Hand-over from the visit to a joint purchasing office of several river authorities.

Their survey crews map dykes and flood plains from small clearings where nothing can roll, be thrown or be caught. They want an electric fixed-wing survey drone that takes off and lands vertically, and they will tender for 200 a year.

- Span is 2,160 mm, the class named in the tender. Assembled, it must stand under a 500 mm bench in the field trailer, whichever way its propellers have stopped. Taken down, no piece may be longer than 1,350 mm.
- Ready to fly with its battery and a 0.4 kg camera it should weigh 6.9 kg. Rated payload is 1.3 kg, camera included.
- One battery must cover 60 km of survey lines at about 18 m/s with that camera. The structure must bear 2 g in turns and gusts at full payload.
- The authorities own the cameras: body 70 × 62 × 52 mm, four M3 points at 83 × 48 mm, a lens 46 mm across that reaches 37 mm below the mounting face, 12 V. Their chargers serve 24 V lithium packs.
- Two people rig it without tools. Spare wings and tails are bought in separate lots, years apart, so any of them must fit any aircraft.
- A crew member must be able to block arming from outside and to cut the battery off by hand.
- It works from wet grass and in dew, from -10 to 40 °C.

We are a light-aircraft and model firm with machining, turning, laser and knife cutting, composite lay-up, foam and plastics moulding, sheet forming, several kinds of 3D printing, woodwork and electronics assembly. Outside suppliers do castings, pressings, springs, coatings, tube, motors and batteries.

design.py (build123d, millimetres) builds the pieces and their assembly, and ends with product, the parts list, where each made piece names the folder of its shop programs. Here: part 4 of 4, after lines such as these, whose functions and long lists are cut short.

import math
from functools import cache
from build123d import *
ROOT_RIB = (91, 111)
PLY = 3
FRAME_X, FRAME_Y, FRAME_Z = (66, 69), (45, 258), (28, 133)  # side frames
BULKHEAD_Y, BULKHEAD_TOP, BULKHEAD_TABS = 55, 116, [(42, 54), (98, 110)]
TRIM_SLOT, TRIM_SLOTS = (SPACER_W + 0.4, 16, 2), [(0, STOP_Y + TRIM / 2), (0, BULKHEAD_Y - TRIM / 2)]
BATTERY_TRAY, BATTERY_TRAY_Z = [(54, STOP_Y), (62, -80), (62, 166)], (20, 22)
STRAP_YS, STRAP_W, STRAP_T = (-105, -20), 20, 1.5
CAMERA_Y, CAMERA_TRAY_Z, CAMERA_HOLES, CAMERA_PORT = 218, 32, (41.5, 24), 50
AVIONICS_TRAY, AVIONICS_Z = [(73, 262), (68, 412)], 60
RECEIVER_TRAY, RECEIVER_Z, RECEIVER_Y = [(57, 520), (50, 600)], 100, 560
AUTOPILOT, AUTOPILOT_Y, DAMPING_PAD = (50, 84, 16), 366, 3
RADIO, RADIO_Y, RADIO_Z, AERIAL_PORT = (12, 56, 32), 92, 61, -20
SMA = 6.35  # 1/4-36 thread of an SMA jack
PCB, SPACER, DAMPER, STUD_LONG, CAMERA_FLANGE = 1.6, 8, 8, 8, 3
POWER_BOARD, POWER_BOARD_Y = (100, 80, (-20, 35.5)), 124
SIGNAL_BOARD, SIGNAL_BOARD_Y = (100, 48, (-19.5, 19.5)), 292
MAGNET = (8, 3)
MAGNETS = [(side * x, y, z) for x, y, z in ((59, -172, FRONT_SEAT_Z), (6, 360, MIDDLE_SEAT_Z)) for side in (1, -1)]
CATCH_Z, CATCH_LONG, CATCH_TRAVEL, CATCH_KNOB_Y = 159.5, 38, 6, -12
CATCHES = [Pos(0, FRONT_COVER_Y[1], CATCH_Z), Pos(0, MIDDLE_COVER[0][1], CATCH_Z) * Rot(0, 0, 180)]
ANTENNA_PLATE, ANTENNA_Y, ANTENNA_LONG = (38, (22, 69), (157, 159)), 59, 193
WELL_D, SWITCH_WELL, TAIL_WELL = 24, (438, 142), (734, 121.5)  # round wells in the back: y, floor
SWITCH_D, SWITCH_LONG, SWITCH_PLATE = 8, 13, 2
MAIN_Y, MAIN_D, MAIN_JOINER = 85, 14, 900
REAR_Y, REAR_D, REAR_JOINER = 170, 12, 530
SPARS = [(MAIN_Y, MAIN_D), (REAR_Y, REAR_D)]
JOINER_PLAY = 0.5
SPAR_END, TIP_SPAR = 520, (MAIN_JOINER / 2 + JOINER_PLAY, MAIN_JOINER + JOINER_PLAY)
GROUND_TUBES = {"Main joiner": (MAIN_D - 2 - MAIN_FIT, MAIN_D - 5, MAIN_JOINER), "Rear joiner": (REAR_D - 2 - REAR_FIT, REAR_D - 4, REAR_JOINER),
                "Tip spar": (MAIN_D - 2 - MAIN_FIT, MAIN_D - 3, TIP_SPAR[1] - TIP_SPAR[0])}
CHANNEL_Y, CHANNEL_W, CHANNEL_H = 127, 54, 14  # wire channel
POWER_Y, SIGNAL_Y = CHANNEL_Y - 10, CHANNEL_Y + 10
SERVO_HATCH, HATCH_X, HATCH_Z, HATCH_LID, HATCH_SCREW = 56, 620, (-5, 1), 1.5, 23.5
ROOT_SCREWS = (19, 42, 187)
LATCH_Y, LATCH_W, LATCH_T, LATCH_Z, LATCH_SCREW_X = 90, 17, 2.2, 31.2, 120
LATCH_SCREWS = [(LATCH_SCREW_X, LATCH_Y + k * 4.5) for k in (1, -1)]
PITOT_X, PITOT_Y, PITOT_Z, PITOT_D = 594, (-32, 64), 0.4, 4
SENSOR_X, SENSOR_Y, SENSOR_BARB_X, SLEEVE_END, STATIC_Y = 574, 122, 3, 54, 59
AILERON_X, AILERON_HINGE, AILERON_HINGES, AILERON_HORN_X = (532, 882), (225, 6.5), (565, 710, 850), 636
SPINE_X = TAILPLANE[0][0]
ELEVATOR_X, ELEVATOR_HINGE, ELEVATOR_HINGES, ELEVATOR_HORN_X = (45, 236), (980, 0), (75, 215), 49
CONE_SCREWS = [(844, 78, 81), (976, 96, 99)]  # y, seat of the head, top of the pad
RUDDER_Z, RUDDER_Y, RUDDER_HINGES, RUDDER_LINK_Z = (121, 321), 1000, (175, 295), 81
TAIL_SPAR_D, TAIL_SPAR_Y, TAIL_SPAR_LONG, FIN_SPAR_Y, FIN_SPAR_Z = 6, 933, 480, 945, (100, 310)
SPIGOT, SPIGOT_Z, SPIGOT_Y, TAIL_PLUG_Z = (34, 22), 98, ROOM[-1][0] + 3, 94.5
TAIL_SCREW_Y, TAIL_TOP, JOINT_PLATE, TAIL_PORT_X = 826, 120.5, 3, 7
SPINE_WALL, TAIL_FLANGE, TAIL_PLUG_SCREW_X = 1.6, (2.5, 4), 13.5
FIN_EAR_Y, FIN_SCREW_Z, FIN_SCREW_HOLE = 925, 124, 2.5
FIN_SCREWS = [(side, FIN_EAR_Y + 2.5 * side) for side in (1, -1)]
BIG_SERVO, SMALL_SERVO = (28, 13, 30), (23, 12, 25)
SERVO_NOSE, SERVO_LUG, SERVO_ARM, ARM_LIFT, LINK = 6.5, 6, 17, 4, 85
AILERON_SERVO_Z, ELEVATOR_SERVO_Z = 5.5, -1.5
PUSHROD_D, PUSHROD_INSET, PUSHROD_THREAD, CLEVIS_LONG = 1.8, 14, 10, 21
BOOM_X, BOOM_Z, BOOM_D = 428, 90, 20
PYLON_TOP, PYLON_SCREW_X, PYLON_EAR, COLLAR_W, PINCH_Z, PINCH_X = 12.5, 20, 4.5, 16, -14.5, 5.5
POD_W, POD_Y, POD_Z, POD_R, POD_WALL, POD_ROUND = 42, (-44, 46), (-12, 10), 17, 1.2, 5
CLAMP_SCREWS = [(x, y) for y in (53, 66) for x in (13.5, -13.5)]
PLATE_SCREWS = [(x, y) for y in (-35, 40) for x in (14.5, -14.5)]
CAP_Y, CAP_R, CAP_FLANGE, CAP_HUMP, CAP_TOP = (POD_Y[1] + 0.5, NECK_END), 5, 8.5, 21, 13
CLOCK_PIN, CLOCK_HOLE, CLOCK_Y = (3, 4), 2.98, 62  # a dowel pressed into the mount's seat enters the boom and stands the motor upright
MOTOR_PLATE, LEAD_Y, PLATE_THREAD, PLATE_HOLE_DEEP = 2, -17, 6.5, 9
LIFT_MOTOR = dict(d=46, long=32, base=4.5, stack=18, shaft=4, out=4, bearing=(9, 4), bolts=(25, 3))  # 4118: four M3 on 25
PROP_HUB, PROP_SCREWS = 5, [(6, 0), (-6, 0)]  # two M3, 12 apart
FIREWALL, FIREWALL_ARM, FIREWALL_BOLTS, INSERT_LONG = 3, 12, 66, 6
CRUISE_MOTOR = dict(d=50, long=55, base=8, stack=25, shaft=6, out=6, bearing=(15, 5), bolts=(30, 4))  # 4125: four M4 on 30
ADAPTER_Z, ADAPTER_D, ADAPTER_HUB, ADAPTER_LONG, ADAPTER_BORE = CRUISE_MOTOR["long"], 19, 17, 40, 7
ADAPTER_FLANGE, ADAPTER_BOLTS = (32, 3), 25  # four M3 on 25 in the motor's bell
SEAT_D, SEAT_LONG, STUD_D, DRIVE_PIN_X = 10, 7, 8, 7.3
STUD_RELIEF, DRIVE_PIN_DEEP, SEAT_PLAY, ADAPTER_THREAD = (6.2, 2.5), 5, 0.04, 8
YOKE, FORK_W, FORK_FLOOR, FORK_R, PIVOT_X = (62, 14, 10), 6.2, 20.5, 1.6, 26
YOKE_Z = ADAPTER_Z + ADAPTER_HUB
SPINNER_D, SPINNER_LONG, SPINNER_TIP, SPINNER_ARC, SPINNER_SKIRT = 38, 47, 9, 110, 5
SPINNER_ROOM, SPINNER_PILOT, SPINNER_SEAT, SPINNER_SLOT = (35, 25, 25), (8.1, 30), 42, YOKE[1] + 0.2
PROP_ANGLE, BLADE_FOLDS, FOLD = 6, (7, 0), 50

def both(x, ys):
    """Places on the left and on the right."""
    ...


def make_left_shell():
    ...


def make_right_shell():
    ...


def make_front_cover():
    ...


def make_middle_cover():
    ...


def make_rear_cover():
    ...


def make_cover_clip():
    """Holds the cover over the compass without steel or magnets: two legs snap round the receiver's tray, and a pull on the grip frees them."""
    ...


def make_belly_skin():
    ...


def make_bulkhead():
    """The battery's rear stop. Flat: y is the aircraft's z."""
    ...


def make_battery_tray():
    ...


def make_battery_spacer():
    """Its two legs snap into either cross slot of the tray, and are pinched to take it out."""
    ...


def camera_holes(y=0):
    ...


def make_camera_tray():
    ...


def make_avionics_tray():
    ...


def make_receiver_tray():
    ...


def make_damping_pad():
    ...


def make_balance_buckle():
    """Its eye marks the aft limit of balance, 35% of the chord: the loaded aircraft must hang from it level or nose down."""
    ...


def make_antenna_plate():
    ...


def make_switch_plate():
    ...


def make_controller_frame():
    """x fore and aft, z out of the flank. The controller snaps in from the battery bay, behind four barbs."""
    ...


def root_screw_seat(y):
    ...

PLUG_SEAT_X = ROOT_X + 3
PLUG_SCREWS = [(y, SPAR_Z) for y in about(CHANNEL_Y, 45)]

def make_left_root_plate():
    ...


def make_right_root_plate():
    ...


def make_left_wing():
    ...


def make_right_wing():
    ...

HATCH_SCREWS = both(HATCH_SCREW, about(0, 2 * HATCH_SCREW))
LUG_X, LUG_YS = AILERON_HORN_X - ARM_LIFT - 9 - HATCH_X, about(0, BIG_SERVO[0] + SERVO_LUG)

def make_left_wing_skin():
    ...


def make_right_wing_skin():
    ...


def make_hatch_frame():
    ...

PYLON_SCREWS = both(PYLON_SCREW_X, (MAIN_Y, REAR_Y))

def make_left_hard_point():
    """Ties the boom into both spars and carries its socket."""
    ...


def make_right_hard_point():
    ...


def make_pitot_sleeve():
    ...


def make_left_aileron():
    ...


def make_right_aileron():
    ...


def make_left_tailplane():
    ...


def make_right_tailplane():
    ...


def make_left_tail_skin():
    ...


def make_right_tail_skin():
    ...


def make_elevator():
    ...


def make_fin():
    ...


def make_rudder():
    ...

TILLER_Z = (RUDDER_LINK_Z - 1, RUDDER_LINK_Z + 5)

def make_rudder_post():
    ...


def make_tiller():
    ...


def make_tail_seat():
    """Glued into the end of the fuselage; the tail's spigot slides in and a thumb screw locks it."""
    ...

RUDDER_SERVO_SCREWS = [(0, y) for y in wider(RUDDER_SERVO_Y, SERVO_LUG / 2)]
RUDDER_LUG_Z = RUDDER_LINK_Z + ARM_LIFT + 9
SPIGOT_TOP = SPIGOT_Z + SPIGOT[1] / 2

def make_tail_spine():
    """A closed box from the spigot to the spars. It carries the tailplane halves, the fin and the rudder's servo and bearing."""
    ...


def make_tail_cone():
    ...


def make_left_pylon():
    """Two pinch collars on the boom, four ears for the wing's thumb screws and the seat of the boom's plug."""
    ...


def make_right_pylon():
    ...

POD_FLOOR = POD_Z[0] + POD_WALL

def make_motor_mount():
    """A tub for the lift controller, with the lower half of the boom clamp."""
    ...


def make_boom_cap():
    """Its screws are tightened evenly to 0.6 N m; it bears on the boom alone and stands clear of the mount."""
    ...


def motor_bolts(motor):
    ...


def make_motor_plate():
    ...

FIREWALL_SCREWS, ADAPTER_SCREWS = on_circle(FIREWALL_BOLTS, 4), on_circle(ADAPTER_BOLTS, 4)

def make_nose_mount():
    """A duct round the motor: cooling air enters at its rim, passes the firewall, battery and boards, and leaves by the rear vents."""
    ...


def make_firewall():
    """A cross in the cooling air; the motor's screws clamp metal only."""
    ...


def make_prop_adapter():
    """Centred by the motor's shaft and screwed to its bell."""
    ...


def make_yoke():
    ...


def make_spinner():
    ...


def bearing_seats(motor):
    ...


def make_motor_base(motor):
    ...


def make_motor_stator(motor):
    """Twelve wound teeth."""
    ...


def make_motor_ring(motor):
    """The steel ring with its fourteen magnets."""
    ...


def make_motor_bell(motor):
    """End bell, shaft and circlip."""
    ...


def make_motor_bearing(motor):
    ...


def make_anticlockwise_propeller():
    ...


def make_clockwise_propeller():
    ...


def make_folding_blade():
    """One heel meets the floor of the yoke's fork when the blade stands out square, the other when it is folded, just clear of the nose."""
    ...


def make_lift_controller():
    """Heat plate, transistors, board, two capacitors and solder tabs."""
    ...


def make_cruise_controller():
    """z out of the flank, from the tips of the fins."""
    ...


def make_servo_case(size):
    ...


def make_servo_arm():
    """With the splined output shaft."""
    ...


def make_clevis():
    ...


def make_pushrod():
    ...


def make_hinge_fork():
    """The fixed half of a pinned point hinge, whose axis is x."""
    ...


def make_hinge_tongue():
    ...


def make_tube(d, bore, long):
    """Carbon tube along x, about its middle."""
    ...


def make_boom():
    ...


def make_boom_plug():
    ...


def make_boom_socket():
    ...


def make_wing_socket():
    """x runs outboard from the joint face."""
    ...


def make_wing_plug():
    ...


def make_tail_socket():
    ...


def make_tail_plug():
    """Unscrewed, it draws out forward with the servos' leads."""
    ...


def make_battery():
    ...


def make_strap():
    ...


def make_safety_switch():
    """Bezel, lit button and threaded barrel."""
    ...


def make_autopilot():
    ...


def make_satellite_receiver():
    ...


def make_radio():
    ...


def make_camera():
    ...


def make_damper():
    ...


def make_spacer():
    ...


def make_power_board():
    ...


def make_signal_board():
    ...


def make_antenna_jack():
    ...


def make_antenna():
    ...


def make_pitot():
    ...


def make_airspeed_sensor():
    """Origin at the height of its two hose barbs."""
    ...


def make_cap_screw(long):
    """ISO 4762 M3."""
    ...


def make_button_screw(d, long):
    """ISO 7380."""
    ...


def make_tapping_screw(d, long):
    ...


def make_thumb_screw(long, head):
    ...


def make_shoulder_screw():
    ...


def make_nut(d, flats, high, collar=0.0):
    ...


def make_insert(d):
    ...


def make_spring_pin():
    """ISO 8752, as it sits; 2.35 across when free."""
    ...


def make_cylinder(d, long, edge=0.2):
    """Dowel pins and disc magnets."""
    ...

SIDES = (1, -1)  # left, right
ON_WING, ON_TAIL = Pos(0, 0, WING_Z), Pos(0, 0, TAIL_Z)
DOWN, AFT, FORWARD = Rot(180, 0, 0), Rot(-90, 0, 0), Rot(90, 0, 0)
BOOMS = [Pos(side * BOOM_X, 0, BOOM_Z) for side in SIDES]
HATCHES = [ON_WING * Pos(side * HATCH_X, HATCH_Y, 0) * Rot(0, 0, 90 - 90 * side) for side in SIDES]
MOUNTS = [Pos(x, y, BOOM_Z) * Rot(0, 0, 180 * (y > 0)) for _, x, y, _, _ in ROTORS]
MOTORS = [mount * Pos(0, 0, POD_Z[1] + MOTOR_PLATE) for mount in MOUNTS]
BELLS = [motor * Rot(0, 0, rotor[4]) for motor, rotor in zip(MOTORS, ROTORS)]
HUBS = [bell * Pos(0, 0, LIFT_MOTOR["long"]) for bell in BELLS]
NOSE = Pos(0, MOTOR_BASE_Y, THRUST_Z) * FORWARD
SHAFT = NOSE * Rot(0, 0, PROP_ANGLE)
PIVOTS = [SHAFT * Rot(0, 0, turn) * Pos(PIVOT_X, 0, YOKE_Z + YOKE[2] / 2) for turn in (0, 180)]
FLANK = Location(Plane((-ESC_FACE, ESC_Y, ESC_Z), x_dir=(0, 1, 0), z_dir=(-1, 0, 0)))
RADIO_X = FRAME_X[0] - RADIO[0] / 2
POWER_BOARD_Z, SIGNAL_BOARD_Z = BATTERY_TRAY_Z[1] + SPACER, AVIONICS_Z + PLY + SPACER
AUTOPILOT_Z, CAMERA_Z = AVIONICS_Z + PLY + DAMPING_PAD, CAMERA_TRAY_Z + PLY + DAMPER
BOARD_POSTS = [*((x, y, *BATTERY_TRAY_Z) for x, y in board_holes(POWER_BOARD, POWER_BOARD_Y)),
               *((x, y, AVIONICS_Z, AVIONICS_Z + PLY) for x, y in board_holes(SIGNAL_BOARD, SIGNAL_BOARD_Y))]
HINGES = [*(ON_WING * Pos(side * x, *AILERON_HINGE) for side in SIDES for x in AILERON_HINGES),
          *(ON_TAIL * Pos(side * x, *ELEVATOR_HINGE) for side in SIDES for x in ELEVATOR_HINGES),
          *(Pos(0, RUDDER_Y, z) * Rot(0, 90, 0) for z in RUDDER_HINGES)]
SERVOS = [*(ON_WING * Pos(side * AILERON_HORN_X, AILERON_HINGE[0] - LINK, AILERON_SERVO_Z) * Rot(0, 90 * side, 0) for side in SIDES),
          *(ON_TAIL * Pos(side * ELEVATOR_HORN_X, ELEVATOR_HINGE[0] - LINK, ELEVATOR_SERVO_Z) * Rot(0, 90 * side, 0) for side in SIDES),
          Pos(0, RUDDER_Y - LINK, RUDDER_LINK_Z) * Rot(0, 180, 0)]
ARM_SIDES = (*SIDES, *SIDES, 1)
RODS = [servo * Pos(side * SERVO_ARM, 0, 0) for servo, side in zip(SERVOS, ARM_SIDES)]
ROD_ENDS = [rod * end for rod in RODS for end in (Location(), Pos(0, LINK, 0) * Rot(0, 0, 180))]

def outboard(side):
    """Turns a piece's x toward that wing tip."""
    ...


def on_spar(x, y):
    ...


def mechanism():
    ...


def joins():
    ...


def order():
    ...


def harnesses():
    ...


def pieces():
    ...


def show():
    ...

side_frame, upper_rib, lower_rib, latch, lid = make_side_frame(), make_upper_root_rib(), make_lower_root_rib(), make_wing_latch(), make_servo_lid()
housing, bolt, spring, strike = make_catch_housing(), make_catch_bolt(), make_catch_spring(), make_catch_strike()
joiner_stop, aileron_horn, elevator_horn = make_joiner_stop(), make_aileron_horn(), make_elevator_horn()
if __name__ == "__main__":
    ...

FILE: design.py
    wing_socket, wing_plug, boom_socket, boom_plug = make_wing_socket(), make_wing_plug(), make_boom_socket(), make_boom_plug()
    boom, mount, cap, plate, controller = make_boom(), make_motor_mount(), make_boom_cap(), make_motor_plate(), make_lift_controller()
    base, stator, ring, bell, bearing = (make(LIFT_MOTOR) for make in (make_motor_base, make_motor_stator, make_motor_ring, make_motor_bell, make_motor_bearing))
    cruise_bearing, big_servo, small_servo = make_motor_bearing(CRUISE_MOTOR), make_servo_case(BIG_SERVO), make_servo_case(SMALL_SERVO)
    arm, clevis, pushrod, fork, tongue = make_servo_arm(), make_clevis(), make_pushrod(), make_hinge_fork(), make_hinge_tongue()
    spar_x, tip_x = (ROOT_RIB[1] + SPAR_END) / 2, sum(TIP_SPAR) / 2
    main_spar, rear_spar = (make_tube(d, d - 2, SPAR_END - ROOT_RIB[1]) for _, d in SPARS)
    tip_spar, clocking_pin, small_insert = make_tube(*GROUND_TUBES["Tip spar"]), make_cylinder(*CLOCK_PIN, 0.3), make_insert(3)
    spacer, damper, strap, insert, magnet, knob = make_spacer(), make_damper(), make_strap(), make_insert(4), make_cylinder(*MAGNET), make_cylinder(3, 12)
    button_6, button_8, button_10, button_m4 = (make_button_screw(d, long) for d, long in ((3, 6), (3, 8), (3, 10), (4, 10)))
    cap_8, cap_16, cap_20 = (make_cap_screw(long) for long in (8, 16, 20))
    small_tapper, long_tapper, thumb_screw, shoulder_screw = make_tapping_screw(2.2, 6.5), make_tapping_screw(2.9, 19), make_thumb_screw(10, 12), make_shoulder_screw()
    lock_nut, small_nut = make_nut(3, 5.5, 2.4, 1.6), make_nut(2, 4, 1.6)
    hatch_frame, cone_screw, fin_screw = make_hatch_frame(), make_tapping_screw(2.2, 9.5), make_tapping_screw(2.2, 13)
    plate_z = ANTENNA_PLATE[2]

    assembly = Compound(children=[
        Location() * make_left_shell(),  # Left shell-1
        Location() * make_right_shell(),  # Right shell-1
        Location() * make_front_cover(),  # Front cover-1
        Location() * make_middle_cover(),  # Middle cover-1
        Location() * make_rear_cover(),  # Rear cover-1
        Location() * make_cover_clip(),  # Cover clip-1
        Location() * make_belly_skin(),  # Belly skin-1
        *[Location(Plane.YZ.offset(x)) * side_frame for x in (FRAME_X[0], -FRAME_X[1])],  # Side frame
        Pos(0, BULKHEAD_Y + PLY, 0) * FORWARD * make_bulkhead(),  # Bulkhead-1
        Pos(0, 0, BATTERY_TRAY_Z[0]) * make_battery_tray(),  # Battery tray-1
        Pos(0, CAMERA_Y, CAMERA_TRAY_Z) * make_camera_tray(),  # Camera tray-1
        Pos(0, 0, AVIONICS_Z) * make_avionics_tray(),  # Avionics tray-1
        Pos(0, 0, RECEIVER_Z) * make_receiver_tray(),  # Receiver tray-1
        on_spar(0, MAIN_Y) * make_tube(MAIN_D, MAIN_D - 2, 2 * ROOT_RIB[1]),  # Main cross tube-1
        on_spar(0, REAR_Y) * make_tube(REAR_D, REAR_D - 2, 2 * ROOT_RIB[1]),  # Rear cross tube-1
        on_spar(0, MAIN_Y) * make_tube(*GROUND_TUBES["Main joiner"]),  # Main joiner-1
        on_spar(0, REAR_Y) * make_tube(*GROUND_TUBES["Rear joiner"]),  # Rear joiner-1
        on_spar(-1, MAIN_Y) * Location(Plane.YZ) * make_balance_buckle(),  # Balance buckle-1
        *[Pos(x, y, z - drop) * magnet for drop in (MAGNET[1], 0) for x, y, z in MAGNETS],  # Magnet
        *[place * housing for place in CATCHES],  # Catch housing
        *[place * bolt for place in CATCHES],  # Catch bolt
        *[place * Pos(0, 2 - CATCH_LONG, -5) * AFT * spring for place in CATCHES],  # Catch spring
        *[place * Pos(0, CATCH_KNOB_Y, -7) * knob for place in CATCHES],  # Catch knob
        *[place * strike for place in CATCHES],  # Catch strike
        Pos(0, 0, plate_z[0]) * make_antenna_plate(),  # Antenna plate-1
        Pos(0, ANTENNA_Y, plate_z[0]) * make_antenna_jack(),  # Antenna jack-1
        Pos(0, ANTENNA_Y, plate_z[1]) * make_nut(SMA, 8, 2),  # Antenna nut-1
        Pos(0, ANTENNA_Y, plate_z[1] + 2) * make_antenna(),  # Antenna-1
        Pos(0, BULKHEAD_Y, BATTERY_TRAY_Z[1]) * make_battery(),  # Battery-1
        *[Pos(0, y, BATTERY_TRAY_Z[1]) * strap for y in STRAP_YS],  # Battery strap
        Pos(*TRIM_SLOTS[0], BATTERY_TRAY_Z[1]) * make_battery_spacer(),  # Battery spacer-1
        Pos(0, *SWITCH_WELL) * make_switch_plate(),  # Switch plate-1
        Pos(0, *SWITCH_WELL) * Pos(0, 0, SWITCH_PLATE) * make_safety_switch(),  # Safety switch-1
        Pos(0, *SWITCH_WELL) * DOWN * make_nut(SWITCH_D, 10, 2),  # Switch nut-1
        Pos(0, POWER_BOARD_Y, POWER_BOARD_Z) * make_power_board(),  # Power board-1
        Pos(0, SIGNAL_BOARD_Y, SIGNAL_BOARD_Z) * make_signal_board(),  # Signal board-1
        *[Pos(x, y, top) * spacer for x, y, _, top in BOARD_POSTS],  # Board spacer
        *[Pos(x, y, top + SPACER + PCB) * button_6 for x, y, _, top in BOARD_POSTS],  # Board screw
        *[Pos(x, y, under) * DOWN * lock_nut for x, y, under, _ in BOARD_POSTS],  # Tray nut
        *[Pos(x, y, CAMERA_TRAY_Z) * DOWN * lock_nut for x, y in camera_holes(CAMERA_Y)],  # Tray nut
        *[Pos(x, y, CAMERA_TRAY_Z + PLY) * damper for x, y in camera_holes(CAMERA_Y)],  # Camera damper
        *[Pos(x, y, CAMERA_Z + CAMERA_FLANGE) * button_6 for x, y in camera_holes(CAMERA_Y)],  # Camera screw
        Pos(0, CAMERA_Y, CAMERA_Z) * make_camera(),  # Camera-1
        Pos(0, AUTOPILOT_Y, AVIONICS_Z + PLY) * make_damping_pad(),  # Damping pad-1
        Pos(0, AUTOPILOT_Y, AUTOPILOT_Z) * make_autopilot(),  # Autopilot-1
        Pos(0, RECEIVER_Y, RECEIVER_Z + PLY) * make_satellite_receiver(),  # Satellite receiver-1
        Pos(RADIO_X, RADIO_Y, RADIO_Z) * make_radio(),  # Radio-1
        FLANK * make_controller_frame(),  # Controller frame-1
        FLANK * Pos(0, 0, -1.5) * make_cruise_controller(),  # Cruise controller-1

        NOSE * make_nose_mount(),  # Nose mount-1
        *[NOSE * Pos(x, y, 0) * DOWN * small_insert for x, y in FIREWALL_SCREWS],  # Firewall insert
        NOSE * Pos(0, 0, -FIREWALL) * make_firewall(),  # Firewall-1

        *[NOSE * Pos(x, y, -FIREWALL) * DOWN * button_8 for x, y in FIREWALL_SCREWS],  # Firewall screw
        NOSE * make_motor_base(CRUISE_MOTOR),  # Cruise motor base-1
        NOSE * make_motor_stator(CRUISE_MOTOR),  # Cruise motor stator-1
        *[NOSE * Pos(0, 0, z) * cruise_bearing for z in bearing_seats(CRUISE_MOTOR)],  # Cruise motor bearing
        SHAFT * make_motor_ring(CRUISE_MOTOR),  # Cruise motor ring-1
        SHAFT * make_motor_bell(CRUISE_MOTOR),  # Cruise motor bell-1
        *[NOSE * Pos(x, y, -FIREWALL) * DOWN * button_m4 for x, y in motor_bolts(CRUISE_MOTOR)],  # Cruise motor screw
        SHAFT * Pos(0, 0, ADAPTER_Z) * make_prop_adapter(),  # Prop adapter-1
        *[SHAFT * Pos(x, y, ADAPTER_Z + ADAPTER_FLANGE[1]) * cap_8 for x, y in ADAPTER_SCREWS],  # Adapter screw
        SHAFT * Pos(DRIVE_PIN_X, 0, YOKE_Z - DRIVE_PIN_DEEP) * make_spring_pin(),  # Drive pin-1
        SHAFT * Pos(0, 0, YOKE_Z) * make_yoke(),  # Yoke-1
        SHAFT * Pos(0, 0, YOKE_Z + YOKE[2]) * make_nut(STUD_D, 13, 6.8, 2.4),  # Yoke nut-1
        *[pivot * Rot(0, folded, 0) * make_folding_blade() for pivot, folded in zip(PIVOTS, BLADE_FOLDS)],  # Folding blade
        *[pivot * AFT * Pos(0, 0, YOKE[1] / 2) * shoulder_screw for pivot in PIVOTS],  # Blade screw
        *[pivot * FORWARD * Pos(0, 0, YOKE[1] / 2) * lock_nut for pivot in PIVOTS],  # Blade nut
        SHAFT * Pos(0, 0, YOKE_Z - SPINNER_SKIRT) * make_spinner(),  # Spinner-1
        SHAFT * Pos(0, 0, YOKE_Z - SPINNER_SKIRT + SPINNER_SEAT) * cap_20,  # Spinner screw-1

        *[ON_WING * Pos(side * sum(ROOT_RIB) / 2, 0, 0) * upper_rib for side in SIDES],  # Upper root rib
        *[ON_WING * Pos(side * sum(ROOT_RIB) / 2, 0, 0) * lower_rib for side in SIDES],  # Lower root rib
        *[ON_WING * Pos(side * sum(ROOT_RIB) / 2, y, root_screw_seat(y)) * long_tapper for side in SIDES for y in ROOT_SCREWS],  # Rib screw
        *[on_spar(side * ROOT_RIB[1], CHANNEL_Y) * outboard(side) * wing_socket for side in SIDES],  # Wing socket
        *[on_spar(side * ROOT_RIB[1], CHANNEL_Y) * outboard(side) * wing_plug for side in SIDES],  # Wing plug
        *[on_spar(side * (PLUG_SEAT_X + 2), y) * Rot(0, 90 * side, 0) * small_tapper for side in SIDES for y, _ in PLUG_SCREWS],  # Plug screw
        ON_WING * make_left_root_plate(),  # Left root plate-1
        ON_WING * make_right_root_plate(),  # Right root plate-1
        *[ON_WING * Pos(side * LATCH_SCREW_X, LATCH_Y, LATCH_Z) * Rot(0, 0, 90 - 90 * side) * latch for side in SIDES],  # Wing latch
        *[ON_WING * Pos(side * x, y, LATCH_Z + LATCH_T) * small_tapper for side in SIDES for x, y in LATCH_SCREWS],  # Latch screw
        ON_WING * make_left_wing(),  # Left wing-1
        ON_WING * make_right_wing(),  # Right wing-1
        ON_WING * make_left_wing_skin(),  # Left wing skin-1
        ON_WING * make_right_wing_skin(),  # Right wing skin-1
        ON_WING * make_left_aileron(),  # Left aileron-1
        ON_WING * make_right_aileron(),  # Right aileron-1
        *[on_spar(side * spar_x, MAIN_Y) * main_spar for side in SIDES],  # Main spar
        *[on_spar(side * spar_x, REAR_Y) * rear_spar for side in SIDES],  # Rear spar
        *[on_spar(side * tip_x, MAIN_Y) * tip_spar for side in SIDES],  # Tip spar
        *[on_spar(side * (REAR_JOINER / 2 + JOINER_PLAY), REAR_Y) * Rot(0, 90 * side, 0) * joiner_stop for side in SIDES],  # Joiner stop
        ON_WING * Pos(BOOM_X, 0, 0) * make_left_hard_point(),  # Left hard point-1
        ON_WING * Pos(-BOOM_X, 0, 0) * make_right_hard_point(),  # Right hard point-1
        *[ON_WING * Pos(side * BOOM_X, POWER_Y, 0) * boom_socket for side in SIDES],  # Boom socket
        *[place * Pos(x, y, PYLON_TOP) * DOWN * insert for place in BOOMS for x, y in PYLON_SCREWS],  # Insert
        *[place * hatch_frame for place in HATCHES],  # Hatch frame
        *[place * lid for place in HATCHES],  # Servo lid
        *[place * Pos(x, y, HATCH_Z[0] - HATCH_LID) * DOWN * small_tapper for place in HATCHES for x, y in HATCH_SCREWS],  # Hatch screw
        *[ON_WING * Pos(side * AILERON_HORN_X, 0, 0) * aileron_horn for side in SIDES],  # Aileron horn
        ON_WING * make_pitot_sleeve(),  # Pitot sleeve-1
        ON_WING * Pos(PITOT_X, PITOT_Y[0], PITOT_Z) * AFT * make_pitot(),  # Pitot-1
        ON_WING * Pos(SENSOR_X, SENSOR_Y, PITOT_Z) * make_airspeed_sensor(),  # Airspeed sensor-1

        *[place * boom for place in BOOMS],  # Boom
        BOOMS[0] * make_left_pylon(),  # Left pylon-1
        BOOMS[1] * make_right_pylon(),  # Right pylon-1
        *[place * Pos(0, POWER_Y, 0) * boom_plug for place in BOOMS],  # Boom plug
        *[place * Pos(PINCH_X, y, PINCH_Z) * Rot(0, 90, 0) * cap_16 for place in BOOMS for y, _ in SPARS],  # Pinch screw
        *[place * Pos(-PINCH_X, y, PINCH_Z) * Rot(0, -90, 0) * lock_nut for place in BOOMS for y, _ in SPARS],  # Pinch nut
        *[place * Pos(x, y, PYLON_TOP - PYLON_EAR) * DOWN * thumb_screw for place in BOOMS for x, y in PYLON_SCREWS],  # Boom thumb screw
        *[place * mount for place in MOUNTS],  # Motor mount
        *[place * Pos(0, CLOCK_Y, POD_Z[0]) * clocking_pin for place in MOUNTS],  # Clocking pin
        *[place * cap for place in MOUNTS],  # Boom cap
        *[place * Pos(x, y, CAP_FLANGE) * cap_16 for place in MOUNTS for x, y in CLAMP_SCREWS],  # Clamp screw
        *[place * Pos(0, 0, POD_FLOOR) * controller for place in MOUNTS],  # Lift controller
        *[place * Pos(0, 0, POD_Z[1]) * plate for place in MOUNTS],  # Motor plate
        *[place * Pos(x, y, 0) * button_6 for place in MOTORS for x, y in PLATE_SCREWS],  # Plate screw
        *[place * Pos(x, y, -MOTOR_PLATE) * DOWN * button_6 for place in MOTORS for x, y in motor_bolts(LIFT_MOTOR)],  # Lift motor screw
        *[place * base for place in MOTORS],  # Lift motor base
        *[place * stator for place in MOTORS],  # Lift motor stator
        *[place * Pos(0, 0, z) * bearing for place in MOTORS for z in bearing_seats(LIFT_MOTOR)],  # Lift motor bearing
        *[place * ring for place in BELLS],  # Lift motor ring
        *[place * bell for place in BELLS],  # Lift motor bell
        *[place * make_anticlockwise_propeller() for place in HUBS[:2]],  # Anticlockwise propeller
        *[place * make_clockwise_propeller() for place in HUBS[2:]],  # Clockwise propeller
        *[place * Pos(x, y, PROP_HUB) * button_10 for place in HUBS for x, y in PROP_SCREWS],  # Propeller screw

        Location() * make_tail_seat(),  # Tail seat-1
        Location() * make_tail_spine(),  # Tail spine-1
        Location() * make_tail_cone(),  # Tail cone-1
        *[Pos(0, y, seat) * DOWN * cone_screw for y, seat, _ in CONE_SCREWS],  # Cone screw
        Pos(0, SPIGOT_Y, TAIL_PLUG_Z) * make_tail_socket(),  # Tail socket-1
        Pos(0, SPIGOT_Y, TAIL_PLUG_Z) * make_tail_plug(),  # Tail plug-1
        *[Pos(x, SPIGOT_Y + TAIL_FLANGE[0], z) * FORWARD * small_tapper for x, z in both(TAIL_PLUG_SCREW_X, [TAIL_PLUG_Z])],  # Plug screw
        Pos(0, TAIL_SCREW_Y, SPIGOT_TOP) * insert,  # Insert-9
        Pos(0, TAIL_SCREW_Y, TAIL_TOP) * make_thumb_screw(16, 16),  # Tail thumb screw-1
        ON_TAIL * make_left_tailplane(),  # Left tailplane-1
        ON_TAIL * make_right_tailplane(),  # Right tailplane-1
        ON_TAIL * make_left_tail_skin(),  # Left tail skin-1
        ON_TAIL * make_right_tail_skin(),  # Right tail skin-1
        ON_TAIL * Pos(0, TAIL_SPAR_Y, 0) * make_tube(TAIL_SPAR_D, TAIL_SPAR_D - 2, TAIL_SPAR_LONG),  # Tail spar-1
        *[ON_TAIL * outboard(side) * make_elevator() for side in SIDES],  # Elevator
        *[ON_TAIL * Pos(side * ELEVATOR_HORN_X, 0, 0) * elevator_horn for side in SIDES],  # Elevator horn
        Location() * make_fin(),  # Fin-1
        *[Pos(side * SPINE_X, y, FIN_SCREW_Z) * Rot(0, 90 * side, 0) * fin_screw for side, y in FIN_SCREWS],  # Fin screw
        Pos(0, FIN_SPAR_Y, sum(FIN_SPAR_Z) / 2) * Rot(0, 90, 0) * make_tube(TAIL_SPAR_D, 0, FIN_SPAR_Z[1] - FIN_SPAR_Z[0]),  # Fin spar-1
        Location() * make_rudder(),  # Rudder-1
        Pos(0, RUDDER_Y, 0) * make_rudder_post(),  # Rudder post-1
        Pos(0, RUDDER_Y, 0) * make_tiller(),  # Tiller-1
        Pos(0, RUDDER_Y, TILLER_Z[0]) * DOWN * small_tapper,  # Tiller screw-1
        *[Pos(x, y, RUDDER_LUG_Z - 2) * DOWN * small_tapper for x, y in RUDDER_SERVO_SCREWS],  # Servo screw
        *[place * Pos(LUG_X + 2, y, AILERON_SERVO_Z) * Rot(0, 90, 0) * small_tapper for place in HATCHES for y in LUG_YS],  # Servo screw

        *[place * fork for place in HINGES],  # Hinge fork
        *[place * tongue for place in HINGES],  # Hinge tongue
        *[SERVOS[k] * Pos(0, 0, -ARM_LIFT) * big_servo for k in (0, 1, 4)],  # Servo case
        *[SERVOS[k] * Rot(0, 0, 90 - 90 * ARM_SIDES[k]) * arm for k in (0, 1, 4)],  # Servo arm
        *[SERVOS[k] * Pos(0, 0, -ARM_LIFT) * small_servo for k in (2, 3)],  # Elevator servo case
        *[SERVOS[k] * Rot(0, 0, 90 - 90 * ARM_SIDES[k]) * arm for k in (2, 3)],  # Elevator servo arm
        *[place * Pos(0, PUSHROD_INSET, 0) * AFT * pushrod for place in RODS],  # Pushrod
        *[place * Pos(0, CLEVIS_LONG, 0) * AFT * small_nut for place in ROD_ENDS],  # Pushrod lock nut
        *[place * clevis for place in ROD_ENDS],  # Clevis
    ])

    product = {
        "name": "Fixed-wing VTOL survey drone",
        "yearly": 200,
        "pieces": pieces(),
        **mechanism(),
        "joins": joins(),
        "order": order(),
        "harnesses": harnesses(),
        "tools": [{"on": "Camera tray-1", "at": [0, CAMERA_Y, CAMERA_Z], "payload_kg": 1.3}],
        "balances": True,
        "show": show(),
        "spec": {"grams": 6900, "size": [2160, None, 395], "volts": 24},
    }
